We build indexing tables, pick-and-place heads and small conveyors for one large maker of assembly machines. Each axis needs a compact AC servo motor that turns it directly, knows its position at switch-on without a homing run, and runs from the drive already in the cabinet. Our customer reopens prices every year, so the motor must start at a price that leaves us room. Motors stand side by side with little space behind them. The moving heads carry some of them, so mass counts. No holding brake is needed.

The drive supplies three phases of the 200 V class, 5 V and a 3.6 V backup cell for the position sensor, and reads RS-485 data. Both cables end in M17 x 1 couplings.

| Need | Target or limit |
|---|---|
| Volume | 30,000 a year |
| Price, with cables and couplings | 80 euros, then 2% less each year |
| Output | 100 W; 0.32 N m lasting at 3,000 rpm, 0.95 N m peak, 5,000 rpm at most |
| Position | absolute over many turns, 20 bits per turn |
| Mounting | 38 mm square flange; pilot 30 h7, 3 mm high; four M3 screws on a 45 mm circle, fitted from the motor's side |
| Shaft | plain, 8 h6, 25 mm from the mounting face |
| Shaft loads | 68 N radial at mid-length; 58 N inward thrust |
| Bearing life | 10,000 h at 3,000 rpm under these loads |
| Length behind the mounting face | 105 mm |
| Pitch between neighbouring motors | 42 mm |
| Height over rigid cable exits | 58 mm |
| Mass with couplings | 650 g |
| Surroundings | IP54; air to 40 °C in use, -20 °C in store; bolted to an aluminium plate of 200 x 200 x 6 mm |

## Design

**Getting the torque into a 38 mm square**

At 3,000 rpm, 0.32 N m is 100 W, so no gearing is needed. The hard number is 0.95 N m. The flange is 38 mm square; a 35 mm stator leaves 1.5 mm of housing at the middle of each side. I take a 20 mm rotor in a 20.6 mm bore, a radial gap of 0.3 mm.

With a 37.8 mm stack, the peak asks for a shear in the gap of 950 / (2π x 10² x 37.8) = 0.040 N/mm². A 25 mm stack would need about 1.5 times the current in the same slots, and over twice the heat per length of wire. The 105 mm limit lets me keep the longer one: 108 sheets of 0.35 mm electrical steel.

Twelve slots and eight poles give short end turns. Each tooth carries 50 turns of 0.28 mm wire, and four coils in series make a phase of 4 x 1.3 = 5.2 ohms. I estimate 0.34 N m at 1.1 A and 0.99 N m at 3.3 A, both to be tested. The copper then makes 3 x 1.1² x 5.2 = 19 W at rated current, and more once it is warm, which is why the mounting plate matters.

An opened chain of teeth would take more copper, but must be closed and held round after winding. I choose closed rings from a progressive die, wound by needle through 1.8 mm slot mouths. The price is a 1.1 mm lane for the needle in each slot. Folded polyester liners and two identical moulded PBT formers insulate the iron. A ring board joins the coils in star, and epoxy buries end turns, pins and pads, so that only three lead posts stand out.

The rotor has two bought neodymium rings glued on a turned steel core. Twelve slots and eight poles cog 24 times a turn, so I turn the second ring by 7.5°, half a period, against the first. At 5,000 rpm the rim runs at only 5.2 m/s; glue is enough and no band eats into the gap.

**One casting from flange to rear seam**

An extruded tube is a cheap housing, but it needs a separate front shield: another machined part and another fit between the bearings and a 0.3 mm gap. At 30,000 a year and 80 euros, a die-cast A380 frame in one piece with its flange is the better use of money. Four troughs let the M3 heads reach the flange. They stop at 52.5 mm, leaving material for the rear screws. The wall under a trough is 1.5 mm, as on the flats.

The stator is 0.03 mm larger than its 35 mm seat. Heating the frame by 150 K opens the seat by about 0.11 mm, so the stack drops in. The mean hoop stress is 0.03 / 35 x 71,000 = 61 MPa. Under the troughs I estimate 90 MPa, and 135 MPa at -20 °C, against a yield of 160. When hot, the aluminium outgrows the steel and the grip fades, so a 2 mm spring pin keys the stack. It sees 0.95 N m / 17.5 mm = 54 N.

**Bearings that must pass the stator**

A closed front means that the front bearing enters from the rear. It goes in on the rotor, through the stator's 20.6 mm bore. A 608 is 22 mm across and cannot pass. The 698, 8 x 19 x 6 mm, can, and I use that size at both ends.

Their centres are 60 mm apart, and the radial load acts 17 mm ahead of the front one. The front bearing carries 68 x 77 / 60 = 87 N, the rear one 19 N. In the 7.6 mm undercut at the front bearing's shoulder the C45 shaft bends at about 26 MPa, which is little.

I fix the rear bearing in its shield and let the front one slide against a wave spring: 2 mm of squeeze at 34 N/mm gives 68 N. Fixing the front one would put the frame's whole length and its heat growth into the encoder's gap. Inward thrust now goes straight to the rear seat's floor, 58 + 68 = 126 N with the spring.

The rotor core is pressed on a 10.025 mm land, at least 0.008 mm tight. That is about 47 MPa over 13.1 mm of contact, or 9.6 N m at a friction of 0.1. Flattened roughness may cost half of that, which still leaves several times the peak.

**Twenty bits behind the rear bearing**

A magnetic sensor on the axis must divide one field period into a million steps. A glass disc with 256 periods leaves only 4,096 steps for each, and its 255 and 240 period tracks tell the periods apart. So I take the optical disc, and use a small magnet in the hub only to count turns on the backup cell.

An infrared lamp in a PPS bracket shines through the disc to an array under the board. The gap between disc and mask is 0.5 mm. Holding that by tolerances alone would make several parts dear; instead the aluminium hub slides on a 4 mm stub, is lifted against a feeler strip and is locked by two set screws. The board will run near 96 °C at rated output, by estimate, so its parts need high temperature grades; the JST GH plug and header, rated to 85 °C, must be replaced.

**Cables on one side**

The pitch leaves no room for exits on the flanks, so both leave on the same side. Sockets on the housing would cost height and money. The leads are captive, and the couplings hang on their ends.

The power lead leaves a moulded block toward the flange. Three cores pass a rubber-lined window to the posts; the earth core ends on a bare boss of the frame. A crimp sleeve with a square flange keeps the load off the solder: a cradle cast on the frame takes push and twist, and the block's wall takes a pull. The encoder lead has the same sleeve and grommet in its own small outlet. Its cores run about 50 mm in a loop to a six-way plug, so the cover can be lifted while it is plugged in.

**Assembly and service**

The key goes in first, then the potted stator into the warm frame. Bush and earth lug follow, the phases are soldered through the open rear, and the power block closes on its gasket. The rotor is built on the bench with both bearings and the rear shield. With the wave spring and the dowel in place, it runs in between the centres of a jig, so the magnets never touch the iron. Two M2.5 screws on a diagonal close the shield. Bracket, hub and board follow, the disc gap is set, and the cover closes over the plugged lead. The encoder comes out under four cover screws. A damaged power lead means unsoldering, which is workshop work.

**Check against the brief**

- Volume: not shown. Casting, stamping and moulding suit 30,000 a year; winding and potting times have to be worked out.
- Price: not costed, nor is the yearly 2%; quotes must settle both before release. The one-piece frame, captive leads, one bearing size, shared grommet and identical formers serve it.
- Torque, speed and lasting output at 40 °C: to be tested, on the stated plate.
- Position: 256 x 4,096 gives 20 bits; accuracy and turn counting are to be tested. The board's chips for dividing the periods, turn counting and RS-485 are not drawn yet.
- Drive: both leads end in M17 x 1 couplings, as asked; the data protocol must be had from the buyer.
- Flange, pilot, screw circle and shaft: met, with 38 mm, 30 h7 x 3 mm, 45 mm with the heads on the motor's side, and 8 h6 x 25 mm.
- Shaft loads: met for the shaft, at 26 MPa in bending, or 78 with a notch factor of 3, against a fatigue limit of about 250. An outward pull is weaker: tolerances may leave 49 N of preload, and beyond that the rear bearing's bond must hold.
- Bearing life: just met by estimate, and to be tested. The rear bearing carries 0.56 x 19 + 1.37 x 126 = 183 N; a catalogue rating near 2,240 N gives (2,240 / 183)³ / 0.18 = 10,200 h of 10,000. A spring at its upper limit of 74 N would use up that margin; unless the maker's sum for C3 play shows enough, the rear must take a 608.
- Length: met, 91.6 mm of 105 to the cover's screw heads.
- Pitch: met; the body takes 38 mm of 42, with a 0.1 mm label on one flank.
- Height: met, 51.6 mm of 58 over the power block's screw heads. The encoder lead leaves sideways and needs room for its bend.
- Mass: met by estimate, 570 g of 650 with couplings.
- IP54: to be tested. The shaft leaves through a 0.2 mm gap with no lip seal, only the bearing's own seals behind it, and the seam between frame and rear shield is bare metal. Before release the shaft needs a lip seal and the seam a sealant.
- Storage at -20 °C: to be tested. The shrink fit then loads the frame to an estimated 135 MPa, against a yield of 160. Sheets 0.01 mm oversize would add 30 MPa and pass that, so their diameter needs a tolerance.

design.py (build123d, millimetres) builds the pieces and their assembly, and ends with product, the parts list, where each made piece names the folder of its shop programs. Its other words: bodies: what moves as one, the first standing still; joins: how the copies of a body hold; joints: a tree, each at 0 in the pose drawn; cables: drawn only; order: each copy with the way it comes from, and how far; show: about six seconds of the product at work; part_of: the larger machine; in_place: wound, tied or threaded where it sits; yearly: how many are made in a year; spec: the ratings, loads, sizes and flows of such a product; drives: what moves each axis; tolerances: datums, sizes and fits that matter, by piece. Part 1 of 2:

FILE: design.py
"""AC servo motor, 100 W, 38 mm flange: 12 slots, 8 poles, optical multi-turn encoder, two leads with M17 couplings.

Motor coordinates: z runs along the shaft from the mounting face to the rear, +x toward the cable outlets.
"""
from math import cos, radians, sin, sqrt, tan

from build123d import *


# Mounting face: 38 square, pilot 30 h7, four M3 on a 45 circle, shaft 8 h6
SQUARE, CORNER_R, FLANGE_T = 38, 2, 6
PILOT_D, PILOT_H = 30, 3
PILOT_UNDERCUT_W, PILOT_UNDERCUT_DEEP = 1, 0.25  # a sharp-edged plate lies flat on the mounting face
MOUNT_PCD, MOUNT_HOLE = 45, 3.4
SHAFT_D, SHAFT_OUT = 8, 25
HALF = SQUARE / 2
LEAD_IN = 0.3

# Frame
FRAME_L = 63
TROUGH_X, TROUGH_Y, TROUGH_R, TROUGH_LIP, TROUGH_END = 15.5, 16, 3.3, 14.5, 52.5
GROOVE_X, GROOVE_R, GROOVE_DEEP, GROOVE_END = 9.8, 1.1, 1.5, 60
SLIDE_DRAFT, SEAT_DRAFT = 3, 1  # the least draft is under the mounting screws' heads
PAD_X, PAD_START = 20, 37.5
POCKET_Z, FRONT_BOSS_R, FRONT_CORE_R = 2.5, 12, 16.3
SHAFT_HOLE, RELIEF_D, RELIEF_Z, CORNER_CUT_D, CORNER_CUT_W = 8.4, 34.6, 7.7, 35.3, 1.1
WINDOW_Z, WINDOW_L, WINDOW_W = 58.3, 9, 3.6
EARTH_Y, EARTH_Z, EARTH_X, EARTH_BOSS_D, EARTH_TAP = -8.3, 55.4, 22.5, 5.6, 5
KEY_Z, KEY_D, KEY_L, KEY_TIP, KEYWAY_W, KEYWAY_FLOOR = 47, 2, 4, 17, 2.2, 16.9  # pin that clocks the stator and takes its torque when hot
TIE_XY, TIE_DEEP = 15, 6.5
TIES = [(TIE_XY, TIE_XY), (-TIE_XY, -TIE_XY)]
LUG_CORES, LUG_CORE_D, LUG_CORE_DEEP = [(x, -y) for x, y in TIES], 3.6, 8
DOWEL_AT, DOWEL_D, DOWEL_L, DOWEL_DEEP = (-16.4, 10.5), 2, 6, 3.5
DRILL_RUN = 1  # drilled this much deeper than tapped or reamed
M2_CORE, M2_CLEAR, M25_CORE, M25_CLEAR, TAPPING_PILOT = 1.6, 2.4, 2.05, 2.9, 1.8

# Bearings 698: bore, outside, width, inner ring's shoulder. Both pass the stator's bore, so they go in on the rotor.
# The rear one is located, next to the code disc; the front one floats against the wave spring
BEARING, FRONT_BEARING_Z, REAR_BEARING_Z = (8, 19, 6, 11.5), 1.5, 61.5
FRONT_SEAT_Z = FRONT_BEARING_Z + BEARING[2]
FRONT_SEAT_D, REAR_SEAT_D = BEARING[1] + 0.012, BEARING[1] + 0.02  # one slides, the other is bonded
SEAT_RELIEF_DEEP, FRONT_RELIEF_D, REAR_RELIEF_D = 0.3, 14.6, 16.6
# Wave spring: 2 of squeeze at 34 N/mm gives 68 N and 950 MPa; 49 to 74 N over all tolerances, play and heat, solid at 1.75
WAVE_BORE, WAVE_D, WAVE_T, WAVE_TURNS, WAVES, WAVE_FITTED, WAVE_FREE, WAVE_PRESS = 14.9, 18.7, 0.35, 5, 3.5, 2.7, 4.7, 0.2
SPRING_FLOOR = FRONT_BEARING_Z - WAVE_FITTED

# Stator
TEETH, SHEETS, SHEET_T = 12, 108, 0.35
STATOR_D, STATOR_BORE, STACK_Z = 35, 20.6, 12.5
STATOR_SHRINK = 0.03  # 90 MPa under the frame's troughs, 135 at -20 C, against a yield of 160
TOOTH_W, TIP_BACK, SLOT_FLOOR, SLOT_MOUTH, SLOT_R = 2.6, 11, 15.4, 1.8, 0.3  # tip and floor are measured along the tooth
LINER_T, LINER_LIP, LINER_OUT, LINER_ROOM = 0.2, 1.15, 1, 1.1
INSULATOR_R, BRIDGE_T, WALL_H, CHEEK_H, CHEEK_W, STANDOFF_H = 17, 1.4, 3.6, 3.3, 4, 4.3
FEET, FOOT_CIRCLE_R, FOOT_D = 6, 16.37, 1  # the connection board lies on them
COIL_IN, COIL_OUT = TIP_BACK + LINER_T, SLOT_FLOOR - LINER_T
TURNS, WIRE_D, NEEDLE_LANE = 50, 0.28, 1.1  # beside the lane of a 0.9 needle, the wire with its enamel fills 65% of a coil side's 5.9 mm2
INSULATOR_FLAT = 16.8  # one flat passes the stator's key, the other takes the gate's mark
PIN_CIRCLE_R, PIN_ANGLE, PIN_D, PIN_L, PIN_DEEP = 16.1, 7, 0.6, 4.2, 1.6
RING_BOARD_D, RING_BOARD_BORE, RING_BOARD_T, PIN_HOLE = 34.2, 21, 1.6, 0.8
POST_CIRCLE_R, POST_D, POST_HOLE, POST_H = 12.1, 1, 1.2, 2.3  # the posts end 3 from the rear shield
RESIN_D, RESIN_COVER = 34.8, 0.8
TOOTH_PITCH = 360 / TEETH
STACK_L = SHEETS * SHEET_T
STACK_END = STACK_Z + STACK_L
RING_BOARD_Z = STACK_END + STANDOFF_H
RESIN_END = RING_BOARD_Z + RING_BOARD_T + RESIN_COVER
PIN_ANGLES = [k * TOOTH_PITCH + side * PIN_ANGLE for k in range(TEETH) for side in (-1, 1)]
POST_ANGLES = [-TOOTH_PITCH, 0, TOOTH_PITCH]

# Rotor
MAGNET_D, MAGNET_L, MAGNET_NOTCH_W, MAGNET_NOTCH_DEEP, GLUE_GAP = 20, 19, 1.5, 0.5, 0.06
MAGNET_SKEW = 7.5  # half of one of the 24 cogging periods
CORE_D, CORE_BORE, CORE_RIM_D, CORE_RIM_T = 15, 10, 16.6, 1
CORE_PRESS, CORE_LAND, CORE_GUIDE_D = 0.025, 14, 9.98  # the core slides over the guide and is pressed over the land
COLLAR_D, NECK_D, STUB_D, STUB_END = 11.4, 9.8, 3.99, 75
UNDERCUT_W, UNDERCUT_DEEP, CENTRE_D, STUB_CENTRE_D = 0.9, 0.2, 2.5, 1.8
JOURNAL_D = SHAFT_D + 0.01  # upper limit of k6 in the bearings
CORE_Z, CORE_L = STACK_Z - CORE_RIM_T, CORE_RIM_T + 2 * MAGNET_L
JOURNAL_START, JOURNAL_END = FRONT_BEARING_Z - 0.5, REAR_BEARING_Z + BEARING[2]

# Rear shield, from its seam with the frame
SHIELD_T, EAR_T, SHIELD_DRAFT = 5, 4.5, 2
NOTCH_XY, NOTCH_R = 15.5, 3.3
REGISTER_D, REGISTER_BORE, REGISTER_H = STATOR_D - 0.03, 32, 1.5
REAR_BOSS_D, SHIELD_POCKET, SHIELD_HOLE = 23, 2.5, 10
SPIGOT_D, SPIGOT_H = 31.5, 1.5
REAR_SEAT_FLOOR = JOURNAL_END - FRAME_L

# Encoder
BRACKET_Z = FRAME_L + SHIELD_T + SPIGOT_H
BRACKET_D, BRACKET_T, BRACKET_H, BRACKET_WALL, BRACKET_RIM_H = 30.6, 1.5, 9.5, 1.2, 5.5
BRACKET_SCREW_R, BRACKET_SCREW_ANGLES, BRACKET_PEG_ANGLE, BRACKET_PEG_D = 13.1, (135, 315), 60, 1.9
BOSS_CIRCLE_R, BOSS_D, BOSS_ANGLES = 12.9, 4.4, (90, 270)
LOCATOR_CIRCLE_R, LOCATOR_ANGLES, LOCATOR_D, LOCATOR_HOLE = 13.2, (40, 230), 1.4, 1.6
TRACK_R, DISC_D, DISC_T = 8.5, 20.5, 1
LAMP_D, LAMP_RIM_D, LAMP_H, LAMP_WALL, LAMP_WIRE_R, LAMP_PITCH = 4.7, 5.4, 4, 1, 13.4, 2
BOARD_D, BOARD_T, BOARD_Z, BOARD_SCREW_HOLE = 30, 1, BRACKET_Z + BRACKET_H, 2.3
SENSOR_W, SENSOR_T, MASK_T = 5, 0.9, 0.3
DISC_GAP = 0.5  # set with a feeler strip: the hub slides 0.8 either way on the stub, and two set screws lock it
HUB_L, HUB_D, HUB_BORE, HUB_FLANGE_D, HUB_FLANGE_T, HUB_SPIGOT_D = 5.5, 9, 4, 10, 0.8, 7
SET_SCREW_H, SET_SCREW_L, SET_SCREW_ANGLES, KEY_WINDOW_W = 1.8, 2.5, (15, 135), 4
TURN_MAGNET_D, TURN_MAGNET_T, TURN_MAGNET_SEAT = 5, 1.5, 5.05
DISC_Z = BOARD_Z - SENSOR_T - MASK_T - DISC_GAP - DISC_T
HUB_Z = DISC_Z + DISC_T - HUB_L
SOCKET_MOUTH, SOCKET_L, SOCKET_W, SOCKET_H, SOCKET_WAYS, SOCKET_PITCH = 7.5, 4.05, 10.75, 4.25, 6, 1.25  # JST GH
PLUG_W, PLUG_H, PLUG_IN, PLUG_OUT, PLUG_LIFT, PLUG_GRIP = 8.75, 2.8, 3.2, 2.5, 0.5, 0.04

# Encoder cover
COVER_Z, COVER_L, COVER_W, COVER_DRAFT, COVER_EDGE_R = FRAME_L + SHIELD_T, 22, 37.6, 1, 0.6
COVER_SCREW_X, COVER_SCREW_Y = 9.5, 16
COVER_SCREWS = [(i * COVER_SCREW_X, j * COVER_SCREW_Y) for i in (-1, 1) for j in (-1, 1)]
COVER_BORE, COVER_END_T = SPIGOT_D + 0.1, 2.2
PLUG_WINDOW_W, PLUG_WINDOW_H = 9.6, 5  # passes the encoder plug and stops the lead's crimp sleeve
CORD, CORD_GROOVE_W, CORD_GROOVE_DEEP = 1, 1.2, 0.8  # O-ring cord, squeezed by a fifth

# Cable outlets
LEAD_D, GROMMET_D, GROMMET_L, GROMMET_RIM_D, GROMMET_RIM_T, GROMMET_HOLE = 6.6, 8.6, 5.5, 9.4, 1.2, 8.2
GROMMET_BEAD_D, GROMMET_BEAD_Z = 9.2, 2.3
CRIMP_D, CRIMP_L, CRIMP_FLANGE_D, CRIMP_FLATS, CRIMP_FLANGE_T, CRIMP_PLAY = 7.6, 4, 10.6, 9.2, 0.8, 0.2
OUTLET_Z, OUTLET_L, OUTLET_W, OUTLET_H, OUTLET_R, OUTLET_DRAFT = 50.3, 25, 28, 11.5, 2.5, 1
OUTLET_WALL, OUTLET_ROOF, OUTLET_LEAD_H, OUTLET_SEAT_H = 2.2, 1.6, 5.1, 11
OUTLET_SCREW_Y, OUTLET_SCREW_Z, OUTLET_TAP, COLUMN_D = 9.7, 49, 3.6, 6
POWER_GROMMET_Z = OUTLET_Z - OUTLET_L / 2 + OUTLET_WALL + 0.1
CRADLE_L, CRADLE_W, CRADLE_H = 3.4, 12.8, 6
OUTLET_COLUMNS = [(OUTLET_SCREW_Z - OUTLET_Z, side * OUTLET_SCREW_Y) for side in (-1, 1)]
GASKET_INSET, GASKET_EYE_R, GASKET_W, GASKET_T, GASKET_GROOVE_W, GASKET_GROOVE_DEEP = 1.3, 2.4, 1.1, 1.25, 1.5, 1
BUSH_WALL, BUSH_L, BUSH_SQUEEZE, BUSH_RIM, BUSH_RIM_T, RIB_T = 0.85, 2.5, 0.1, 0.4, 0.9, 1
HOOD_Z, HOOD_D, HOOD_ROOF = 81, 15, 2
HOOD_H = CRIMP_L + GROMMET_RIM_T + HOOD_ROOF
HOOD_RING_BORE, HOOD_FOOT_D, HOOD_FOOT_T, HOOD_SCREW_Y, HOOD_EAR_R = 12.5, 17.8, 2.1, 10, 2.2
HOOD_CORD, HOOD_GROOVE_W, HOOD_GROOVE_DEEP = 1.5, 1.8, 1.2  # thicker, as both of its faces are moulded
LUG_ANGLE, LUG_T, LUG_REACH, LOCK_WASHER_T = 85, 0.5, 6, 0.4

# M17 x 1 couplings, from the cable entry
COUPLING_D, NUT_L, NUT_FLATS, SHELL_L, SHELL_FLATS, FLATS_FROM, FLATS_TO, FLATS_RAMP = 19, 14, 18, 35, 17, 20, 29, 3
THREAD_D, COUPLING_L, COUPLING_CORD, ENTRY_D = 17, 47, 2.2, 14
SHELL_BORE, INSERT_D, INSERT_FROM, INSERT_TO = 13, 14, 26, 38
CONTACT_D, CONTACT_CIRCLE_R, CONTACT_FROM, CONTACT_TO = 1, 4, 24, 45

# Blank labels: length along the shaft, width, middle
LABEL_T, RATING_LABEL, WARNING_LABEL = 0.1, (18, 22, 77.6), (20, 12, 33.4)

BELOW = (Align.CENTER, Align.CENTER, Align.MAX)
ABOVE = (Align.CENTER, Align.CENTER, Align.MIN)


def polar(radius, angle):
    return radius * cos(radians(angle)), radius * sin(radians(angle))


def slope(angle):
    return tan(radians(angle))


def half_section(*points):
    """A closed outline of (radius, height) points, to be revolved about Z."""
    with BuildSketch(Plane.XZ) as section:
        with BuildLine():
            Polyline(*points, close=True)
        make_face()
    return section.sketch


def ring_section(bore, outside, height, edge=0):
    """The half section of a ring that stands on z = 0, its edges broken."""
    a, b = bore / 2, outside / 2
    if not edge:
        return half_section((a, 0), (b, 0), (b, height), (a, height))
    return half_section((a + edge, 0), (b - edge, 0), (b, edge), (b, height - edge), (b - edge, height), (a + edge, height), (a, height - edge), (a, edge))


def side_plane(x, z):
    """A plane on the outlet side: its x runs to the rear, its normal outward."""
    return Plane(origin=(x, 0, z), x_dir=(0, 0, 1), z_dir=(1, 0, 0))


# ---------------------------------------------------------------- Housing

def channel(section, floor, start, end, draft):
    """A lengthwise channel in the frame's +y face, with drafted ends."""
    run = (HALF + 1 - floor) * slope(draft)
    with BuildPart() as cutter:
        extrude(section, amount=FRAME_L, dir=(0, 0, 1))
        with BuildSketch(Plane.YZ):
            Polygon((floor - 1, start + run), (HALF + 1, start), (HALF + 1, end), (floor - 1, end - run), align=None)
        extrude(amount=SQUARE, both=True, mode=Mode.INTERSECT)
    return cutter.part


def frame_channels():
    """Four troughs for the mounting screws and four grooves that even out the wall."""
    top, lean = HALF + 0.5, slope(SLIDE_DRAFT)
    inner, lip = TROUGH_X - TROUGH_R, TROUGH_X + sqrt(TROUGH_R**2 - (TROUGH_Y - TROUGH_LIP) ** 2)
    with BuildSketch() as trough:
        with BuildLine():
            ThreePointArc((inner, TROUGH_Y), (TROUGH_X, TROUGH_Y - TROUGH_R), (lip, TROUGH_LIP))
            Polyline((lip, TROUGH_LIP), (PAD_X + 1, TROUGH_LIP), (PAD_X + 1, top), (inner - (top - TROUGH_Y) * lean, top), (inner, TROUGH_Y))
        make_face()
    floor, flare = HALF - GROOVE_DEEP, 0.2
    left, right = (GROOVE_X - GROOVE_R, floor + GROOVE_R), (GROOVE_X + GROOVE_R, floor + GROOVE_R)
    with BuildSketch() as groove:
        with BuildLine():
            ThreePointArc(left, (GROOVE_X, floor), right)
            Polyline(right, (right[0] + flare, top), (left[0] - flare, top), left)
        make_face()
    with BuildPart() as channels:
        add(channel(trough.sketch, TROUGH_Y - TROUGH_R, FLANGE_T - 0.1, TROUGH_END + 0.1, SEAT_DRAFT))
        add(channel(groove.sketch, floor, FLANGE_T - 0.3, GROOVE_END + 0.3, 4 * SLIDE_DRAFT))
        mirror(about=Plane.YZ)
        mirror(about=Plane.XZ)
    return channels.part


def cradle():
    """Cast on the pad for the power lead's crimp sleeve: its cheeks keep the flange from turning, its back takes a push"""
    notch_r = CRIMP_D / 2 + CRIMP_PLAY
    with BuildPart() as seat:
        with BuildSketch():
            Rectangle(CRADLE_L, CRADLE_W, align=(Align.MIN, Align.CENTER))
        extrude(amount=CRADLE_H, taper=SLIDE_DRAFT)
        with BuildSketch():
            with Locations((CRIMP_FLANGE_T, 0)):
                Rectangle(CRADLE_L, CRIMP_FLATS + CRIMP_PLAY / 2, align=(Align.MAX, Align.CENTER))
        extrude(amount=CRADLE_H, taper=-2, mode=Mode.SUBTRACT)
        with BuildSketch(Plane.YZ):
            with Locations((0, OUTLET_LEAD_H)):
                Circle(notch_r)
            Polygon((0.1 - notch_r, OUTLET_LEAD_H - 1), (notch_r - 0.1, OUTLET_LEAD_H - 1), (notch_r + 0.3, CRADLE_H + 1), (-notch_r - 0.3, CRADLE_H + 1), align=None)
        extrude(amount=CRADLE_L, mode=Mode.SUBTRACT)
    return seat.part


def frame_skin(front=0, rear=0, boss=0):
    """The outside of the frame, with stock on its end faces and on the earth boss."""
    with BuildPart() as skin:
        with BuildSketch(Plane.XY.offset(-front)):
            RectangleRounded(SQUARE, SQUARE, CORNER_R)
        extrude(amount=front + FRAME_L + rear)
        add(frame_channels(), mode=Mode.SUBTRACT)
        with BuildSketch(Plane.XZ):
            Polygon((HALF, PAD_START - 0.2), (PAD_X, PAD_START), (PAD_X, FRAME_L + rear), (HALF, FRAME_L + rear), align=None)
        extrude(amount=TROUGH_LIP, both=True)
        with BuildSketch(Plane.YZ.offset(PAD_X)):
            with Locations((EARTH_Y, EARTH_Z)):
                Circle(EARTH_BOSS_D / 2 + 0.2)
        extrude(amount=EARTH_X - PAD_X + boss, taper=2 * SLIDE_DRAFT)
        with Locations(side_plane(PAD_X, POWER_GROMMET_Z + GROMMET_RIM_T)):
            add(cradle())
    return skin.part


def lug_cores():
    """Cored holes in the two rear lugs that take no screw."""
    with BuildPart() as cores:
        with Locations(*[(x, y, FRAME_L - LUG_CORE_DEEP) for x, y in LUG_CORES]):
            Cone(LUG_CORE_D / 2 - 0.5, LUG_CORE_D / 2, LUG_CORE_DEEP + 1, align=ABOVE)
    return cores.part


def front_pocket():
    """The cored ring between the front bearing's boss and the wall, from the wall inward."""
    return [(FRONT_CORE_R, RELIEF_Z), (FRONT_CORE_R - 0.3, POCKET_Z + 0.6), (FRONT_CORE_R - 0.9, POCKET_Z),
            (FRONT_BOSS_R + 0.9, POCKET_Z), (FRONT_BOSS_R + 0.3, POCKET_Z + 0.6), (FRONT_BOSS_R, FRONT_SEAT_Z)]


def gasket_line(width):
    """The band that the outlet gasket follows."""
    length, across = OUTLET_L - 2 * GASKET_INSET, OUTLET_W - 2 * GASKET_INSET
    with BuildSketch() as band:
        RectangleRounded(length + width, across + width, CORNER_R + width / 2)
        RectangleRounded(length - width, across - width, CORNER_R - width / 2, mode=Mode.SUBTRACT)
    return band.sketch


def gasket_eyes(width):
    """The gasket's rings round the outlet's two screws."""
    with BuildSketch() as eyes:
        with Locations(*OUTLET_COLUMNS):
            Circle(GASKET_EYE_R + width / 2)
            Circle(GASKET_EYE_R - width / 2, mode=Mode.SUBTRACT)
    return eyes.sketch


def make_frame():
    """Die-cast frame in one piece with the flange and the front bearing's seat."""
    pilot, seat, bore, root = PILOT_D / 2, FRONT_SEAT_D / 2, STATOR_D / 2, PILOT_D / 2 - PILOT_UNDERCUT_DEEP
    hole, relief, wall = SHAFT_HOLE / 2, FRONT_RELIEF_D / 2, SPRING_FLOOR - SEAT_RELIEF_DEEP
    with BuildPart() as frame:
        add(frame_skin())
        add(lug_cores(), mode=Mode.SUBTRACT)
        revolve(half_section(
            (0, 0), (root, 0), (root, -PILOT_UNDERCUT_W), (pilot, -PILOT_UNDERCUT_W), (pilot, LEAD_IN - PILOT_H), (pilot - LEAD_IN, -PILOT_H), (0, -PILOT_H)), Axis.Z)
        revolve(half_section(
            (0, -PILOT_H), (hole, -PILOT_H), (hole, wall), (relief - SEAT_RELIEF_DEEP, wall), (relief, SPRING_FLOOR), (seat, SPRING_FLOOR),
            (seat, FRONT_SEAT_Z - LEAD_IN), (seat + LEAD_IN, FRONT_SEAT_Z), *front_pocket()[::-1], (RELIEF_D / 2, RELIEF_Z), (RELIEF_D / 2, STACK_Z),
            (CORNER_CUT_D / 2, STACK_Z), (CORNER_CUT_D / 2, STACK_Z + CORNER_CUT_W), (bore, STACK_Z + CORNER_CUT_W),
            (bore, FRAME_L - LEAD_IN), (bore + LEAD_IN, FRAME_L), (0, FRAME_L)), Axis.Z, mode=Mode.SUBTRACT)
        with PolarLocations(MOUNT_PCD / 2, 4, 45):
            Cylinder(MOUNT_HOLE / 2, FLANGE_T + 1, align=ABOVE, mode=Mode.SUBTRACT)
        with Locations(*[(x, y, FRAME_L) for x, y in TIES]):
            Hole(2.5 / 2, TIE_DEEP)
            Hole(M25_CORE / 2, TIE_DEEP + DRILL_RUN)
        with Locations((*DOWEL_AT, FRAME_L)):
            Hole(DOWEL_D / 2, DOWEL_DEEP + DRILL_RUN)
        with BuildSketch(side_plane(PAD_X, OUTLET_Z)):
            add(gasket_line(GASKET_GROOVE_W))
            add(gasket_eyes(GASKET_GROOVE_W))
        extrude(amount=-GASKET_GROOVE_DEEP, mode=Mode.SUBTRACT)
        with BuildSketch(side_plane(PAD_X, WINDOW_Z)):
            SlotOverall(WINDOW_L, WINDOW_W, rotation=90)
        extrude(amount=-4, mode=Mode.SUBTRACT)
        with Locations(side_plane(PAD_X, OUTLET_SCREW_Z)):
            with GridLocations(0, 2 * OUTLET_SCREW_Y, 1, 2):
                Cylinder(2 / 2, OUTLET_TAP, align=BELOW, mode=Mode.SUBTRACT)
                Cylinder(M2_CORE / 2, OUTLET_TAP + 0.7, align=BELOW, mode=Mode.SUBTRACT)
        with Locations(side_plane(EARTH_X, EARTH_Z)):
            with Locations((0, -EARTH_Y)):
                Cylinder(2.5 / 2, EARTH_TAP, align=BELOW, mode=Mode.SUBTRACT)
                Cylinder(M25_CORE / 2, EARTH_TAP + 0.7, align=BELOW, mode=Mode.SUBTRACT)
        with Locations(side_plane(PAD_X, KEY_Z)):
            Cylinder(KEY_D / 2, KEY_L, align=BELOW, mode=Mode.SUBTRACT)
    return frame.part


def notch(angle, start, end, draft):
    """A drafted corner notch of the rear shield or the cover, turned to its corner."""
    with BuildPart() as cutter:
        with BuildSketch(Plane.XY.offset(start)):
            with PolarLocations((NOTCH_XY - NOTCH_R + HALF / 2) * sqrt(2), 1, angle, rotate=False):
                RectangleRounded(HALF, HALF, NOTCH_R)
        with BuildSketch(Plane.XY.offset(end)):
            grow = (end - start) * slope(draft)
            with PolarLocations((NOTCH_XY - NOTCH_R + HALF / 2) * sqrt(2), 1, angle, rotate=False):
                RectangleRounded(HALF + 2 * grow, HALF + 2 * grow, NOTCH_R + grow)
        loft(ruled=True)
    return cutter.part


def shield_skin(front=0, rear=0):
    """The rear shield's plate: two corners are screw ears, two are cut away."""
    grow = front * slope(SHIELD_DRAFT)
    with BuildPart() as plate:
        with BuildSketch(Plane.XY.offset(-front)):
            RectangleRounded(SQUARE + 2 * grow, SQUARE + 2 * grow, CORNER_R + grow)
        extrude(amount=front + SHIELD_T + rear, taper=SHIELD_DRAFT)
        for angle, start in ((45, EAR_T), (225, EAR_T), (135, -1), (315, -1)):
            add(notch(angle, start, SHIELD_T + 1, SHIELD_DRAFT), mode=Mode.SUBTRACT)
    return plate.part


def shield_pocket():
    """The cored ring between the rear bearing's boss and the register, from the boss outward."""
    boss, wall = REAR_BOSS_D / 2, REGISTER_BORE / 2
    return [(boss - 0.2, -REGISTER_H), (boss + 0.1, SHIELD_POCKET - 0.4), (boss + 0.5, SHIELD_POCKET),
            (wall - 0.8, SHIELD_POCKET), (wall - 0.3, SHIELD_POCKET - 0.5), (wall, -REGISTER_H)]


def make_rear_shield():
    """Die-cast rear shield: register for the frame, seat of the located bearing, spigot for the cover."""
    register, spigot, seat, top = REGISTER_D / 2, SPIGOT_D / 2, REAR_SEAT_D / 2, SHIELD_T + SPIGOT_H
    relief, wall = REAR_RELIEF_D / 2, REAR_SEAT_FLOOR + SEAT_RELIEF_DEEP
    with BuildPart() as shield:
        add(shield_skin())
        revolve(half_section(
            (0, -REGISTER_H), (register - LEAD_IN, -REGISTER_H), (register, LEAD_IN - REGISTER_H),
            (register, 1), (spigot, 1), (spigot, top - LEAD_IN), (spigot - LEAD_IN, top), (0, top)), Axis.Z)
        revolve(half_section(*shield_pocket()), Axis.Z, mode=Mode.SUBTRACT)
        revolve(half_section(
            (0, -REGISTER_H), (seat + LEAD_IN, -REGISTER_H), (seat, LEAD_IN - REGISTER_H), (seat, REAR_SEAT_FLOOR), (relief, REAR_SEAT_FLOOR),
            (relief - SEAT_RELIEF_DEEP, wall), (SHIELD_HOLE / 2, wall), (SHIELD_HOLE / 2, top), (0, top)), Axis.Z, mode=Mode.SUBTRACT)
        for places, d in ((TIES, M25_CLEAR), (COVER_SCREWS, 2), ([DOWEL_AT], DOWEL_D + 0.1)):
            with Locations(*places):
                Cylinder(d / 2, top, align=ABOVE, mode=Mode.SUBTRACT)
        for angles, d in ((BRACKET_SCREW_ANGLES, 2), ([BRACKET_PEG_ANGLE], BRACKET_PEG_D + 0.2)):
            with Locations(*[polar(BRACKET_SCREW_R, a) for a in angles]):
                Cylinder(d / 2, top, align=ABOVE, mode=Mode.SUBTRACT)
    return shield.part


# ---------------------------------------------------------------- Stator

def on_tooth(along, across):
    """A point on the flank of the tooth below a slot that lies along +x."""
    a = radians(TOOTH_PITCH / 2)
    return along * cos(a) + across * sin(a), across * cos(a) - along * sin(a)


def lane_edge(along):
    """How far across its tooth a coil may reach and leave the needle its lane."""
    return along * slope(TOOTH_PITCH / 2) - NEEDLE_LANE / 2 / cos(radians(TOOTH_PITCH / 2))


def both_sides(side):
    """An outline's lower half, which ends on the x axis, and its mirror image."""
    return side + [(p[0], -p[1], *p[2:]) for p in side[-2::-1]]


def slot_corners(inset=0):
    """Tip corner and floor corner of one side of a slot, and the middle of its floor."""
    floor, across = SLOT_FLOOR - inset, TOOTH_W / 2 + inset
    return on_tooth(TIP_BACK + inset, across), on_tooth(floor, across), (floor / cos(radians(TOOTH_PITCH / 2)), 0)


def slot_mouth():
    """One side of a slot's mouth, from inside the bore to the back of the tooth's tip."""
    a = radians(TOOTH_PITCH / 2)
    return (STATOR_BORE / 2 - 1, -SLOT_MOUTH / 2), on_tooth(TIP_BACK, (TIP_BACK * sin(a) - SLOT_MOUTH / 2) / cos(a))


def slot_outline():
    """A winding slot with its mouth, as (x, y) or (x, y, corner radius)."""
    return both_sides([*slot_mouth(), *[(*p, SLOT_R) for p in slot_corners()]])


def slots():
    """All twelve winding slots."""
    with BuildSketch() as slot:
        Polygon(*[p[:2] for p in slot_outline()], align=None)
        fillet([v for v in slot.vertices() if abs(abs(v.Y) - SLOT_MOUTH / 2) > 0.1], SLOT_R)
    with BuildSketch() as ring:
        with PolarLocations(0, TEETH, TOOTH_PITCH / 2):
            add(slot.sketch)
    return ring.sketch


def make_lamination():
    """One sheet of the core: a closed ring for needle winding, where such motors often have an open chain of teeth"""
    with BuildPart() as sheet:
        with BuildSketch():
            Circle((STATOR_D + STATOR_SHRINK) / 2)
            Circle(STATOR_BORE / 2, mode=Mode.SUBTRACT)
            add(slots(), mode=Mode.SUBTRACT)
            with PolarLocations(KEYWAY_FLOOR, TEETH):  # a keyway behind every tooth, so that all three phases are alike
                RectangleRounded(KEYWAY_W, KEYWAY_W, SLOT_R, align=(Align.MIN, Align.CENTER), mode=Mode.SUBTRACT)
        extrude(amount=SHEET_T)
    return sheet.part


def liner_line(inset=0):
    """The folds of a slot liner, from lip to lip."""
    return both_sides([on_tooth(TIP_BACK + inset, TOOTH_W / 2 + LINER_LIP), *slot_corners(inset)])


def make_slot_liner():
    """Folded film between the winding and the iron; its lips reach past the tooth tips and past the coils, and it stands out of the stack at both ends."""
    outside, inside = liner_line(), liner_line(LINER_T)
    with BuildPart() as liner:
        with BuildSketch():
            with BuildLine():
                FilletPolyline(*outside, radius=SLOT_R)
                FilletPolyline(*inside, radius=SLOT_R - LINER_T)
                Line(outside[0], inside[0])
                Line(outside[-1], inside[-1])
            make_face()
        extrude(amount=STACK_L + 2 * LINER_OUT)
    return liner.part


def make_end_insulator():
    """Coil former for one end of the stack: a wall with pin holes, a bridge and a cheek over each tooth; the liners' ends, in the room below, locate it."""
    with BuildPart() as tooth:
        with BuildSketch(Plane.YZ.offset(COIL_IN - 0.2)) as bridge:
            Rectangle(TOOTH_W, BRIDGE_T, align=(Align.CENTER, Align.MIN))
            fillet(bridge.vertices().group_by(Axis.Y)[-1], 0.5)
        extrude(amount=COIL_OUT - COIL_IN + 0.5)
        with BuildSketch():
            with Locations((COIL_IN, 0)):
                Rectangle(COIL_IN - STATOR_BORE / 2, CHEEK_W, align=(Align.MAX, Align.CENTER))
        extrude(amount=CHEEK_H, taper=0.6)
    with BuildPart() as former:
        with BuildSketch():
            Circle(INSULATOR_R)
        extrude(amount=WALL_H, taper=0.6)
        with BuildSketch():
            RegularPolygon(COIL_OUT, TEETH, major_radius=False, rotation=TOOTH_PITCH / 2)
        with BuildSketch(Plane.XY.offset(WALL_H)):
            RegularPolygon(COIL_OUT + WALL_H * slope(0.6), TEETH, major_radius=False, rotation=TOOTH_PITCH / 2)
        loft(ruled=True, mode=Mode.SUBTRACT)
        for side in (-1, 1):
            split(bisect_by=Plane(origin=(side * INSULATOR_FLAT, 0, 0), z_dir=(-side, 0, -slope(0.6))))
        with PolarLocations(0, TEETH):
            add(tooth.part)
        extrude(slots(), amount=LINER_ROOM, dir=(0, 0, 1), mode=Mode.SUBTRACT)
        with Locations((0, 0, WALL_H)):
            with PolarLocations(FOOT_CIRCLE_R, FEET, TOOTH_PITCH / 2):
                Cylinder(FOOT_D / 2, STANDOFF_H - WALL_H, align=ABOVE)
        with Locations(*[(*polar(PIN_CIRCLE_R, a), WALL_H) for a in PIN_ANGLES]):
            Hole((PIN_D + GLUE_GAP) / 2, PIN_DEEP)
    return former.part


def make_coil():
    """The turns on one tooth, with both ends wrapped round their pins."""
    inner_w, inner_l = TOOTH_W + 2 * LINER_T, STACK_L + 2 * BRIDGE_T
    wrap_z = STACK_L + WALL_H + WIRE_D / 2 + 0.05
    with BuildPart() as coil:
        for along in (COIL_IN, COIL_OUT):
            build = lane_edge(along) - inner_w / 2
            with BuildSketch(Plane.YZ.offset(along)):
                with Locations((0, STACK_L / 2)):
                    RectangleRounded(inner_w + 2 * build, inner_l + 2 * build, build + 0.5)
        loft(ruled=True)
        with BuildSketch(Plane.YZ):
            with Locations((0, STACK_L / 2)):
                RectangleRounded(inner_w, inner_l, 0.5)
        extrude(amount=STATOR_D, mode=Mode.SUBTRACT)
        for side in (-1, 1):
            x, y = polar(PIN_CIRCLE_R, side * PIN_ANGLE)
            rise = COIL_OUT - WIRE_D
            with Locations((rise, y, wrap_z + WIRE_D)):
                Cylinder(WIRE_D * 0.6, 2, align=BELOW)
            with Locations((rise, y, wrap_z + 0.05)):
                Cylinder(WIRE_D / 2, x - rise - PIN_D * 0.7, rotation=(0, 90, 0), align=ABOVE)
            with Locations((x, y, STACK_L + WALL_H)):
                Cylinder(PIN_D / 2 + WIRE_D, 2 * WIRE_D, align=ABOVE)
                Cylinder(PIN_D / 2, 2 * WIRE_D, align=ABOVE, mode=Mode.SUBTRACT)
    return coil.part


def make_stator_resin():
    """Epoxy cast round the wound stator on a mandrel. It shuts the slots' mouths, parts the phases in the needle's lanes,
    and buries end turns, pins and pads; only the posts stand out. What soaks between the turns is left out"""
    bore, skirt, cap = RING_BOARD_BORE / 2, INSULATOR_R + GLUE_GAP / 2, STACK_L + WALL_H
    board, top = STACK_L + STANDOFF_H, RESIN_END - STACK_Z
    lane = [on_tooth(along, lane_edge(along)) for along in (COIL_IN, COIL_OUT)]
    filling = [*slot_mouth(), liner_line()[0], liner_line(LINER_T)[0], *lane, (lane[1][0], 0)]
    with BuildPart() as slot:
        with BuildSketch(Plane.XY.offset(-LINER_OUT)):
            Polygon(*both_sides(filling), align=None)
            Circle(STATOR_BORE / 2, mode=Mode.SUBTRACT)
        extrude(amount=STACK_L + 2 * LINER_OUT)
        with BuildSketch(Plane.XY.offset(-WALL_H)):
            Polygon(*both_sides([*lane, (lane[1][0], 0)]), align=None)
        extrude(amount=STACK_L + 2 * WALL_H)
    with BuildPart() as resin:
        revolve(half_section((bore, -STANDOFF_H), (COIL_OUT + 0.6, -STANDOFF_H), (COIL_OUT + 0.6, -WALL_H), (bore, -WALL_H)), Axis.Z)
        revolve(half_section(
            (bore, cap), (skirt, cap), (skirt, STACK_L), (RESIN_D / 2, STACK_L), (RESIN_D / 2, top - LEAD_IN), (RESIN_D / 2 - LEAD_IN, top), (bore, top),
            (bore, board + RING_BOARD_T), (RING_BOARD_D / 2, board + RING_BOARD_T), (RING_BOARD_D / 2, board), (bore, board)), Axis.Z)
        with PolarLocations(0, TEETH, TOOTH_PITCH / 2):
            add(slot.part)
        with Locations((0, 0, cap)):  # room for the coils' ends, the pins and the insulator's feet
            with PolarLocations(COIL_OUT - 2 * WIRE_D, TEETH):
                Box(INSULATOR_R - COIL_OUT + 0.3, 5.4, STANDOFF_H - WALL_H, align=(Align.MIN, Align.CENTER, Align.MIN), mode=Mode.SUBTRACT)
            with PolarLocations(FOOT_CIRCLE_R, FEET, TOOTH_PITCH / 2):
                Cylinder(FOOT_D / 2, STANDOFF_H - WALL_H, align=ABOVE, mode=Mode.SUBTRACT)
        with Locations(*[(*polar(PIN_CIRCLE_R, a), cap - PIN_DEEP) for a in PIN_ANGLES]):
            Cylinder(PIN_D / 2, PIN_L, align=ABOVE, mode=Mode.SUBTRACT)
        with Locations(*[(*polar(POST_CIRCLE_R, a), board + RING_BOARD_T) for a in POST_ANGLES]):
            add(make_lead_post(), mode=Mode.SUBTRACT)
    return resin.part


def make_pin(d, length, edge=None):
    with BuildPart() as pin:
        Cylinder(d / 2, length, align=ABOVE)
        chamfer(pin.edges().filter_by(GeomType.CIRCLE), edge or d / 8)
    return pin.part


def make_stator_key():
    """ISO 8752 spring pin."""
    with BuildPart() as key:
        revolve(ring_section(KEY_D - 0.8, KEY_D, KEY_L, 0.15), Axis.Z, revolution_arc=345)
    return key.part


def make_lead_post():
    """Turret terminal for a phase core; its collar lies on the board."""
    r, collar = POST_D / 2, POST_D / 2 + 0.3
    with BuildPart() as post:
        revolve(half_section((0, -RING_BOARD_T - 0.3), (r, -RING_BOARD_T - 0.3), (r, 0), (collar, 0), (collar, 0.4), (r, 0.4), (r, POST_H), (0, POST_H)), Axis.Z)
    return post.part


def make_connection_board():
    """Ring that joins the twelve coils in star."""
    with BuildPart() as board:
        with BuildSketch():
            Circle(RING_BOARD_D / 2)
            Circle(RING_BOARD_BORE / 2, mode=Mode.SUBTRACT)
            with Locations(*[polar(PIN_CIRCLE_R, a) for a in PIN_ANGLES]):
                Circle(PIN_HOLE / 2, mode=Mode.SUBTRACT)
            with Locations(*[polar(POST_CIRCLE_R, a) for a in POST_ANGLES]):
                Circle(POST_HOLE / 2, mode=Mode.SUBTRACT)
        extrude(amount=RING_BOARD_T)
    return board.part


# ---------------------------------------------------------------- Rotor

SHAFT_GROOVES = [  # start, width, diameter: the grinding undercuts
    (JOURNAL_START - UNDERCUT_W, UNDERCUT_W, SHAFT_D - 2 * UNDERCUT_DEEP),
    (FRONT_SEAT_Z - UNDERCUT_W, UNDERCUT_W, SHAFT_D - 2 * UNDERCUT_DEEP),
    (CORE_Z, UNDERCUT_W, CORE_BORE - 2 * UNDERCUT_DEEP),
    (REAR_BEARING_Z, UNDERCUT_W, SHAFT_D - 2 * UNDERCUT_DEEP),
    (JOURNAL_END, UNDERCUT_W, STUB_D - 2 * UNDERCUT_DEEP)]


def shaft_outline(stock=0):
    """Output end, collar, core seat, rear journal and encoder stub, with grinding stock on the seats."""
    r, seat, stub = JOURNAL_D / 2 + stock, (CORE_BORE + CORE_PRESS) / 2 + stock, STUB_D / 2 + stock
    edge, guide, land_end, core_end = LEAD_IN + stock, CORE_GUIDE_D / 2 + stock, CORE_Z + CORE_LAND, CORE_Z + CORE_L
    return [(r - edge - 0.2, -SHAFT_OUT), (r, edge + 0.2 - SHAFT_OUT), (r, FRONT_SEAT_Z), (COLLAR_D / 2, FRONT_SEAT_Z), (COLLAR_D / 2, CORE_Z),
            (seat, CORE_Z), (seat, land_end), (guide, land_end + 0.5), (guide, core_end - 0.5), (NECK_D / 2, core_end + 0.5), (NECK_D / 2, REAR_BEARING_Z),
            (r, REAR_BEARING_Z), (r, JOURNAL_END - edge), (r - edge, JOURNAL_END), (stub, JOURNAL_END), (stub, STUB_END - edge), (stub - edge, STUB_END)]


def make_shaft():
    with BuildPart() as shaft:
        revolve(half_section(
            (0, CENTRE_D / 2 - SHAFT_OUT), (CENTRE_D / 2, -SHAFT_OUT), *shaft_outline(), (STUB_CENTRE_D / 2, STUB_END), (0, STUB_END - STUB_CENTRE_D / 2)), Axis.Z)
        revolve(Pos(0, 0, -SHAFT_OUT) * ring_section(SHAFT_D, COLLAR_D, SHAFT_OUT + JOURNAL_START), Axis.Z, mode=Mode.SUBTRACT)
        for start, width, d in SHAFT_GROOVES:
            revolve(Pos(0, 0, start) * ring_section(d, COLLAR_D + 1, width), Axis.Z, mode=Mode.SUBTRACT)
    return shaft.part


def make_rotor_core():
    """Steel sleeve that closes the magnets' flux; its rim stops the first ring."""
    bore, r, rim = CORE_BORE / 2, CORE_D / 2, CORE_RIM_D / 2
    with BuildPart() as core:
        revolve(half_section(
            (bore + 0.2, 0), (rim, 0), (rim, CORE_RIM_T), (r, CORE_RIM_T), (r, CORE_L - LEAD_IN), (r - LEAD_IN, CORE_L),
            (bore + 0.2, CORE_L), (bore, CORE_L - 0.2), (bore, 0.2)), Axis.Z)
    return core.part


def make_ring(bore, outside, height, edge=0):
    with BuildPart() as ring:
        revolve(ring_section(bore, outside, height, edge), Axis.Z)
    return ring.part


def make_rotor_magnet():
    """The notch lies over a north pole; the gluing jig clocks each ring by it."""
    with BuildPart() as magnet:
        revolve(ring_section(CORE_D + GLUE_GAP, MAGNET_D, MAGNET_L, 0.2), Axis.Z)
        with Locations((0, 0, MAGNET_L)):
            Box(MAGNET_D, MAGNET_NOTCH_W, MAGNET_NOTCH_DEEP, align=(Align.MIN, Align.CENTER, Align.MAX), mode=Mode.SUBTRACT)
    return magnet.part


def make_inner_ring(bore, outside, width, shoulder):
    """Inner ring with its balls; the cage is left out"""
    with BuildPart() as ring:
        revolve(ring_section(bore, shoulder, width, 0.15), Axis.Z)
        with Locations((0, 0, width / 2)):
            with PolarLocations((bore + outside) / 4, 7):
                Sphere((outside - bore) / 7)
    return ring.part


def make_outer_ring(bore, outside, width, shoulder):
    """Outer ring with its raceway, and its seals or shields as part of it"""
    with BuildPart() as ring:
        revolve(ring_section(shoulder + 0.5, outside, width, 0.3), Axis.Z)
        with Locations((0, 0, width / 2)):
            Torus((bore + outside) / 4, (outside - bore) / 7 + 0.03, mode=Mode.SUBTRACT)
    return ring.part


def make_wave_spring():
    """Flat wire wound crest to crest; it pushes the front bearing's outer ring rearward. Its end turns are drawn a little into their seats."""
    pitch = (WAVE_FITTED + 2 * WAVE_PRESS - WAVE_T) / (WAVE_TURNS - 1)

    def height(turn):
        """A crest lies under the next turn's trough; the waves die out in the end turns."""
        trough, following = (WAVE_T * 1.05 * t + (pitch - WAVE_T * 1.05 * WAVE_TURNS / (WAVE_TURNS - 1)) * min(max(t - 1, 0), WAVE_TURNS - 1) for t in (turn, turn + 1))
        return trough + (following - WAVE_T * 1.05 - trough) * (1 - cos(radians(360 * WAVES * turn))) / 2

    steps = round(8 * WAVES * WAVE_TURNS)
    turns = [WAVE_TURNS * k / steps for k in range(steps + 1)]
    rims = [Edge.make_spline([Vector(*polar(d / 2, 360 * t), height(t)) for t in turns], parameters=turns) for d in (WAVE_BORE, WAVE_D)]
    with BuildPart() as spring:
        add(Solid.extrude(Face.make_surface_from_curves(*rims), (0, 0, WAVE_T)))
    return spring.part


# ---------------------------------------------------------------- Encoder

def radial(angle, radius, z):
    """A plane whose normal points away from the shaft."""
    return Plane(origin=(*polar(radius, angle), z), x_dir=(0, 0, 1), z_dir=(*polar(1, angle), 0))


def make_encoder_hub():
    """Carries the code disc, and the turn magnet in its end; it slides on the shaft's stub until the set screws lock it."""
    seat, floor = HUB_L - DISC_T, HUB_L - TURN_MAGNET_T
    bore, body, flange, spigot = HUB_BORE / 2, HUB_D / 2, HUB_FLANGE_D / 2, HUB_SPIGOT_D / 2
    with BuildPart() as hub:
        revolve(half_section(
            (bore + LEAD_IN, 0), (body, 0), (body, seat - HUB_FLANGE_T), (flange, seat - HUB_FLANGE_T), (flange, seat), (spigot, seat),
            (spigot, HUB_L - 0.2), (spigot - 0.2, HUB_L), (TURN_MAGNET_SEAT / 2, HUB_L), (TURN_MAGNET_SEAT / 2, floor), (bore, floor), (bore, LEAD_IN)), Axis.Z)
        with Locations(*[radial(a, 0, SET_SCREW_H) for a in SET_SCREW_ANGLES]):
            Cylinder(2 / 2, HUB_D, align=ABOVE, mode=Mode.SUBTRACT)
    return hub.part


def make_encoder_bracket():
    """Base with the lamp's seat, a rim, two screw bosses and two locating posts for the board."""
    r, lean, tube = BRACKET_D / 2, slope(1), LAMP_D / 2 + LAMP_WALL
    with BuildPart() as bracket:
        revolve(half_section(
            (3.8, -1.5), (SHIELD_HOLE / 2 - 0.3, -1.5), (SHIELD_HOLE / 2 - 0.04, -1.2), (SHIELD_HOLE / 2 - 0.04, 0), (r, 0), (r - BRACKET_RIM_H * lean, BRACKET_RIM_H),
            (r - BRACKET_WALL, BRACKET_RIM_H), (r - BRACKET_WALL - BRACKET_RIM_H * lean, BRACKET_T), (3.7, BRACKET_T)), Axis.Z)
        with Locations(*[(*polar(BRACKET_SCREW_R, a), BRACKET_T) for a in BRACKET_SCREW_ANGLES]):
            Cone(3, 3.2, BRACKET_RIM_H, align=ABOVE, mode=Mode.SUBTRACT)
            Hole(M2_CLEAR / 2, BRACKET_T)
        with BuildSketch(Plane.XY.offset(BRACKET_T)):  # the key reaches one set screw through this gap, the other over a fixing screw
            with PolarLocations(r, 1, SET_SCREW_ANGLES[0]):
                Rectangle(KEY_WINDOW_W, KEY_WINDOW_W)
        extrude(amount=BRACKET_RIM_H, taper=-3, mode=Mode.SUBTRACT)
        with Locations(*[polar(BOSS_CIRCLE_R, a) for a in BOSS_ANGLES]):
            Cone(BOSS_D / 2 + BRACKET_H * lean, BOSS_D / 2, BRACKET_H, align=ABOVE)
            with Locations((0, 0, BRACKET_H)):
                Cone(TAPPING_PILOT / 2 - 0.03, TAPPING_PILOT / 2 + 0.04, 7, align=BELOW, mode=Mode.SUBTRACT)
        with Locations(*[polar(LOCATOR_CIRCLE_R, a) for a in LOCATOR_ANGLES]):
            Cone(1.3 + BRACKET_H * lean, 1.3, BRACKET_H, align=ABOVE)
            Cylinder(LOCATOR_D / 2, BRACKET_H + BOARD_T, align=ABOVE)
            with Locations((0, 0, BRACKET_H + BOARD_T)):
                Cone(LOCATOR_D / 2, LOCATOR_D / 2 - LEAD_IN, 0.5, align=ABOVE)
        with Locations(polar(BRACKET_SCREW_R, BRACKET_PEG_ANGLE)):
            Cone(BRACKET_PEG_D / 2 - 0.1, BRACKET_PEG_D / 2, 1.5, align=BELOW)
        with Locations((-TRACK_R, 0)):
            Cone(tube + 0.15, tube, BRACKET_T + LAMP_H - 0.5, align=ABOVE)
        with BuildSketch(Plane.XY.offset(BRACKET_T)):  # fence that keeps the lamp's wires off the disc
            with Locations((1.7 - LAMP_WIRE_R, 0)):
                Rectangle(BRACKET_WALL, 5)
        extrude(amount=BRACKET_H - BRACKET_T - 1.2, taper=1)
        with Locations((-TRACK_R, 0)):
            Cylinder(LAMP_D / 2 + 0.03, BRACKET_T + LAMP_H, align=ABOVE, mode=Mode.SUBTRACT)
            Cone(LAMP_RIM_D / 2 + 0.2, LAMP_RIM_D / 2 + 0.1, BRACKET_T + 0.3, align=ABOVE, mode=Mode.SUBTRACT)
        with Locations((-TRACK_R, 0)):  # way for the wires, under the seat and up through the base
            Box(LAMP_WIRE_R - TRACK_R, LAMP_PITCH + 1.2, BRACKET_T - 0.2, align=(Align.MAX, Align.CENTER, Align.MIN), mode=Mode.SUBTRACT)
        with BuildSketch():
            with Locations((-r - 0.2, 0)):
                Rectangle(5.6, LAMP_PITCH + 1.6)
        extrude(amount=BRACKET_RIM_H + 1, taper=-1, mode=Mode.SUBTRACT)
    return bracket.part


def make_lamp():
    """Infrared lamp in a TO-46 can with a collimating lens."""
    with BuildPart() as lamp:
        Cylinder(LAMP_RIM_D / 2, 0.3, align=ABOVE)
        Cylinder(LAMP_D / 2, LAMP_H + 0.5, align=ABOVE)
        fillet(lamp.edges().sort_by(Axis.Z)[-1], 1)
        with GridLocations(0, LAMP_PITCH, 1, 2):
            Cylinder(0.22, 1.1, align=BELOW)
    return lamp.part


def make_chip(length, width, height):
    with BuildPart() as chip:
        Box(length, width, height, align=ABOVE)
    return chip.part


def make_encoder_board():
    with BuildPart() as board:
        with BuildSketch():
            Circle(BOARD_D / 2)
            with Locations(*[polar(BOSS_CIRCLE_R, a) for a in BOSS_ANGLES]):
                Circle(BOARD_SCREW_HOLE / 2, mode=Mode.SUBTRACT)
            with Locations(*[polar(LOCATOR_CIRCLE_R, a) for a in LOCATOR_ANGLES]):
                Circle(LOCATOR_HOLE / 2, mode=Mode.SUBTRACT)
            with Locations((-LAMP_WIRE_R, -LAMP_PITCH / 2), (-LAMP_WIRE_R, LAMP_PITCH / 2)):
                Circle(PIN_HOLE / 2, mode=Mode.SUBTRACT)
        extrude(amount=BOARD_T)
    return board.part


def make_encoder_socket():
    """Side-entry header; its mouth is at x = 0 and faces the shaft, and the room in it lies off centre as a key."""
    with BuildPart() as socket:
        Box(SOCKET_L, SOCKET_W, SOCKET_H, align=(Align.MIN, Align.CENTER, Align.MIN))
        with Locations((0, 0, PLUG_LIFT)):
            Box(PLUG_IN, PLUG_W - PLUG_GRIP, PLUG_H, align=(Align.MIN, Align.CENTER, Align.MIN), mode=Mode.SUBTRACT)
    return socket.part


def make_encoder_plug():
    """Crimp housing with the thumb pad of its latch."""
    with BuildPart() as plug:
        with Locations((-PLUG_OUT, 0, PLUG_LIFT)):
            Box(PLUG_OUT + PLUG_IN, PLUG_W, PLUG_H, align=(Align.MIN, Align.CENTER, Align.MIN))
            Box(PLUG_OUT - 0.3, PLUG_W / 2, SOCKET_H - PLUG_LIFT, align=(Align.MIN, Align.CENTER, Align.MIN))
    return plug.part


def cover_room():
    """The cover's bore with the O-ring's rebate at its mouth."""
    r, deep = COVER_BORE / 2, COVER_L - COVER_END_T
    floor, corner = r - deep * slope(0.7), 0.6
    return [(SPIGOT_D / 2 + CORD_GROOVE_W, 0), (SPIGOT_D / 2 + CORD_GROOVE_W, CORD_GROOVE_DEEP), (r, CORD_GROOVE_DEEP), (floor, deep - corner), (floor - corner, deep)]


COVER_CORE_OUTS = [((-COVER_SCREW_Y, side * COVER_SCREW_X), 17) for side in (-1, 1)] + [((COVER_SCREW_Y, side * COVER_SCREW_X), 11) for side in (-1, 1)]

def make_encoder_cover():
    """Moulded cover with notched corners; the outlet's face is flat, the others have draft."""
    half, lean = COVER_W / 2, COVER_L * slope(COVER_DRAFT)
    with BuildPart() as cover:
        with BuildSketch():
            Rectangle(COVER_W, COVER_W)
        with BuildSketch(Plane.XY.offset(COVER_L)):
            with Locations((lean / 2, 0)):
                Rectangle(COVER_W - lean, COVER_W - 2 * lean)
        loft(ruled=True)
        for angle in (45, 135, 225, 315):
            add(notch(angle, -1, COVER_L + 1, 0.6), mode=Mode.SUBTRACT)
        fillet([e for e in cover.edges() if e.length > COVER_L - 1 and abs((e % 0).Z) > 0.9 and max(abs(e.center().X), abs(e.center().Y)) > half - 1], COVER_EDGE_R)
        chamfer(cover.faces().sort_by(Axis.Z)[-1].edges(), LEAD_IN)
        revolve(half_section((0, 0), *cover_room(), (0, COVER_L - COVER_END_T)), Axis.Z, mode=Mode.SUBTRACT)
        with Locations(*[(x, y, COVER_L / 2) for x, y in COVER_SCREWS]):
            Cone(M2_CLEAR / 2, M2_CLEAR / 2 - 0.1, COVER_L / 2, align=BELOW, mode=Mode.SUBTRACT)
            Cone(M2_CLEAR / 2 - 0.1, M2_CLEAR / 2, COVER_L / 2, align=ABOVE, mode=Mode.SUBTRACT)
        for place, deep in COVER_CORE_OUTS:
            with Locations(place):
                Cone(M2_CLEAR / 2, M2_CLEAR / 2 - deep * slope(0.6), deep, align=ABOVE, mode=Mode.SUBTRACT)
        with BuildSketch(side_plane(half, HOOD_Z - COVER_Z)):
            RectangleRounded(PLUG_WINDOW_H, PLUG_WINDOW_W, 1)
        extrude(amount=-6, taper=1, mode=Mode.SUBTRACT)
        with Locations(side_plane(half, HOOD_Z - COVER_Z)):
            with GridLocations(0, 2 * HOOD_SCREW_Y, 1, 2):
                Cone(TAPPING_PILOT / 2 - 0.03, TAPPING_PILOT / 2 + 0.03, 5, align=BELOW, mode=Mode.SUBTRACT)
    return cover.part


# ---------------------------------------------------------------- Cable outlets

def outlet_room():
    """The chamber of the power outlet."""
    with BuildPart() as room:
        with BuildSketch():
            RectangleRounded(OUTLET_L - 2 * OUTLET_WALL, OUTLET_W - 2 * OUTLET_WALL, 1)
        extrude(amount=OUTLET_H - OUTLET_ROOF, taper=OUTLET_DRAFT)
        fillet(room.faces().sort_by(Axis.Z)[-1].edges(), 0.6)
    return room.part


def make_power_outlet():
    """Block over the frame's window; the lead leaves it toward the flange. Its x runs to the rear."""
    wall, flank = OUTLET_L / 2 - OUTLET_WALL, WINDOW_L / 2 + BUSH_RIM + RIB_T / 2
    with BuildPart() as outlet:
        with BuildSketch():
            RectangleRounded(OUTLET_L, OUTLET_W, OUTLET_R)
        extrude(amount=OUTLET_H, taper=OUTLET_DRAFT)
        fillet(outlet.faces().sort_by(Axis.Z)[-1].edges(), 1)
        add(outlet_room(), mode=Mode.SUBTRACT)
        with BuildSketch():
            with Locations(*OUTLET_COLUMNS):
                Circle(COLUMN_D / 2)
        extrude(amount=OUTLET_H - 1.2, taper=-0.6)
        for y, reach, foot in ((-flank, 2.8, 0.2), (0, 1, BUSH_RIM_T), (flank, 2.8, 0.2)):  # two ribs locate the block on the bush, the middle one holds it down
            with BuildSketch(Plane.XY.offset(foot)):
                with Locations((wall + 0.5, y)):
                    Rectangle(reach + 0.5, RIB_T - 0.2, align=(Align.MAX, Align.CENTER))
            extrude(amount=OUTLET_H - 1.2 - foot, taper=-0.6)
        with Locations(*OUTLET_COLUMNS):
            Cone(M2_CLEAR / 2 + 0.05, M2_CLEAR / 2 - 0.07, OUTLET_SEAT_H, align=ABOVE, mode=Mode.SUBTRACT)
            with Locations((0, 0, OUTLET_SEAT_H)):
                Cylinder(2.3, 1, align=ABOVE, mode=Mode.SUBTRACT)
        with Locations((-OUTLET_L / 2, 0, OUTLET_LEAD_H)):
            Cylinder(GROMMET_HOLE / 2, OUTLET_WALL + 1, rotation=(0, 90, 0), align=ABOVE, mode=Mode.SUBTRACT)
    return outlet.part


def make_window_bush():
    """Lines the frame's window, so that the phase cores touch no metal edge; its rim lies outside"""
    with BuildPart() as bush:
        for grow, height in ((BUSH_SQUEEZE / 2, -BUSH_L), (BUSH_RIM, BUSH_RIM_T)):
            with BuildSketch():
                SlotOverall(WINDOW_L + 2 * grow, WINDOW_W + 2 * grow, rotation=90)
                SlotOverall(WINDOW_L - 2 * BUSH_WALL, WINDOW_W - 2 * BUSH_WALL, rotation=90, mode=Mode.SUBTRACT)
            extrude(amount=height)
        chamfer(bush.faces().sort_by(Axis.Z)[0].outer_wire().edges(), 0.2)
    return bush.part


def make_outlet_gasket():
    """A formed seal with a rounded cord, along the outlet's wall and round both of its screws."""
    with BuildPart() as gasket:
        for path in (gasket_line(GASKET_W), gasket_eyes(GASKET_W)):
            with BuildPart():
                extrude(path, amount=GASKET_T)
                fillet(edges().filter_by(Plane.XY), 0.45)
    return gasket.part


def crimp_flange(play=0):
    """The outline of a crimp sleeve's flange: a square with round corners."""
    with BuildSketch() as flange:
        Circle((CRIMP_FLANGE_D + play) / 2)
        Rectangle(CRIMP_FLATS + play, CRIMP_FLATS + play, mode=Mode.INTERSECT)
    return flange.sketch


def make_encoder_outlet():
    """Cup with two ears on the cover's window. Its square pocket keys the lead's crimp sleeve, which it traps against the cover"""
    roof = HOOD_H - HOOD_ROOF
    with BuildPart() as hood:
        with BuildSketch():
            Circle(HOOD_FOOT_D / 2)
            with GridLocations(0, 2 * HOOD_SCREW_Y, 1, 2):
                Circle(HOOD_EAR_R)
            Rectangle(2 * HOOD_EAR_R, 2 * HOOD_SCREW_Y)
        extrude(amount=HOOD_FOOT_T)
        revolve(half_section((0, 0), (HOOD_D / 2 + 0.15, 0), (HOOD_D / 2, HOOD_H - 0.8), (HOOD_D / 2 - 0.8, HOOD_H), (0, HOOD_H)), Axis.Z)
        revolve(ring_section(HOOD_RING_BORE, HOOD_RING_BORE + 2 * HOOD_GROOVE_W, HOOD_GROOVE_DEEP), Axis.Z, mode=Mode.SUBTRACT)
        extrude(crimp_flange(CRIMP_PLAY + 2 * roof * slope(0.6)), amount=roof, taper=0.6, mode=Mode.SUBTRACT)
        Cylinder(GROMMET_HOLE / 2, HOOD_H, align=ABOVE, mode=Mode.SUBTRACT)
        with GridLocations(0, 2 * HOOD_SCREW_Y, 1, 2):
            Cylinder(M2_CLEAR / 2, HOOD_FOOT_T, align=ABOVE, mode=Mode.SUBTRACT)
    return hood.part


def make_grommet():
    """Sleeve that the outlet's hole squeezes by a fifth onto the jacket; its rim lies inside, below z = 0, and its bead outside."""
    bore, r, rim = LEAD_D / 2, GROMMET_D / 2, GROMMET_RIM_D / 2
    with BuildPart() as grommet:
        revolve(half_section(
            (bore, -GROMMET_RIM_T), (rim, -GROMMET_RIM_T), (rim, 0), (r, 0), (r, GROMMET_BEAD_Z), (GROMMET_BEAD_D / 2, GROMMET_BEAD_Z + 0.3),
            (GROMMET_HOLE / 2, GROMMET_L), (bore, GROMMET_L)), Axis.Z)
    return grommet.part


def make_cable_clamp():
    """Sleeve crimped on the jacket; its square flange is wider than the outlet's hole, and takes pull, push and twist."""
    with BuildPart() as clamp:
        Cylinder(CRIMP_D / 2, CRIMP_L, align=ABOVE)
        with BuildSketch(Plane.XY.offset(CRIMP_L)):
            add(crimp_flange())
        extrude(amount=-CRIMP_FLANGE_T)
        Cylinder(LEAD_D / 2, CRIMP_L, align=ABOVE, mode=Mode.SUBTRACT)
    return clamp.part


def make_earth_lug():
    """Ring terminal; its barrel points along -x."""
    with BuildPart() as lug:
        with BuildSketch():
            Circle(2.5)
            Rectangle(LUG_REACH, 1.6, align=(Align.MAX, Align.CENTER))
            Circle(1.35, mode=Mode.SUBTRACT)
        extrude(amount=LUG_T)
        with Locations((-LUG_REACH, 0, 1.1)):
            Cylinder(1, 2.8, rotation=(0, 90, 0), align=ABOVE)
            Cylinder(0.5, 2.8, rotation=(0, 90, 0), align=ABOVE, mode=Mode.SUBTRACT)
    return lug.part


def make_o_ring(bore, cord):
    with BuildPart() as ring:
        Torus((bore + cord) / 2, cord / 2)
    return ring.part
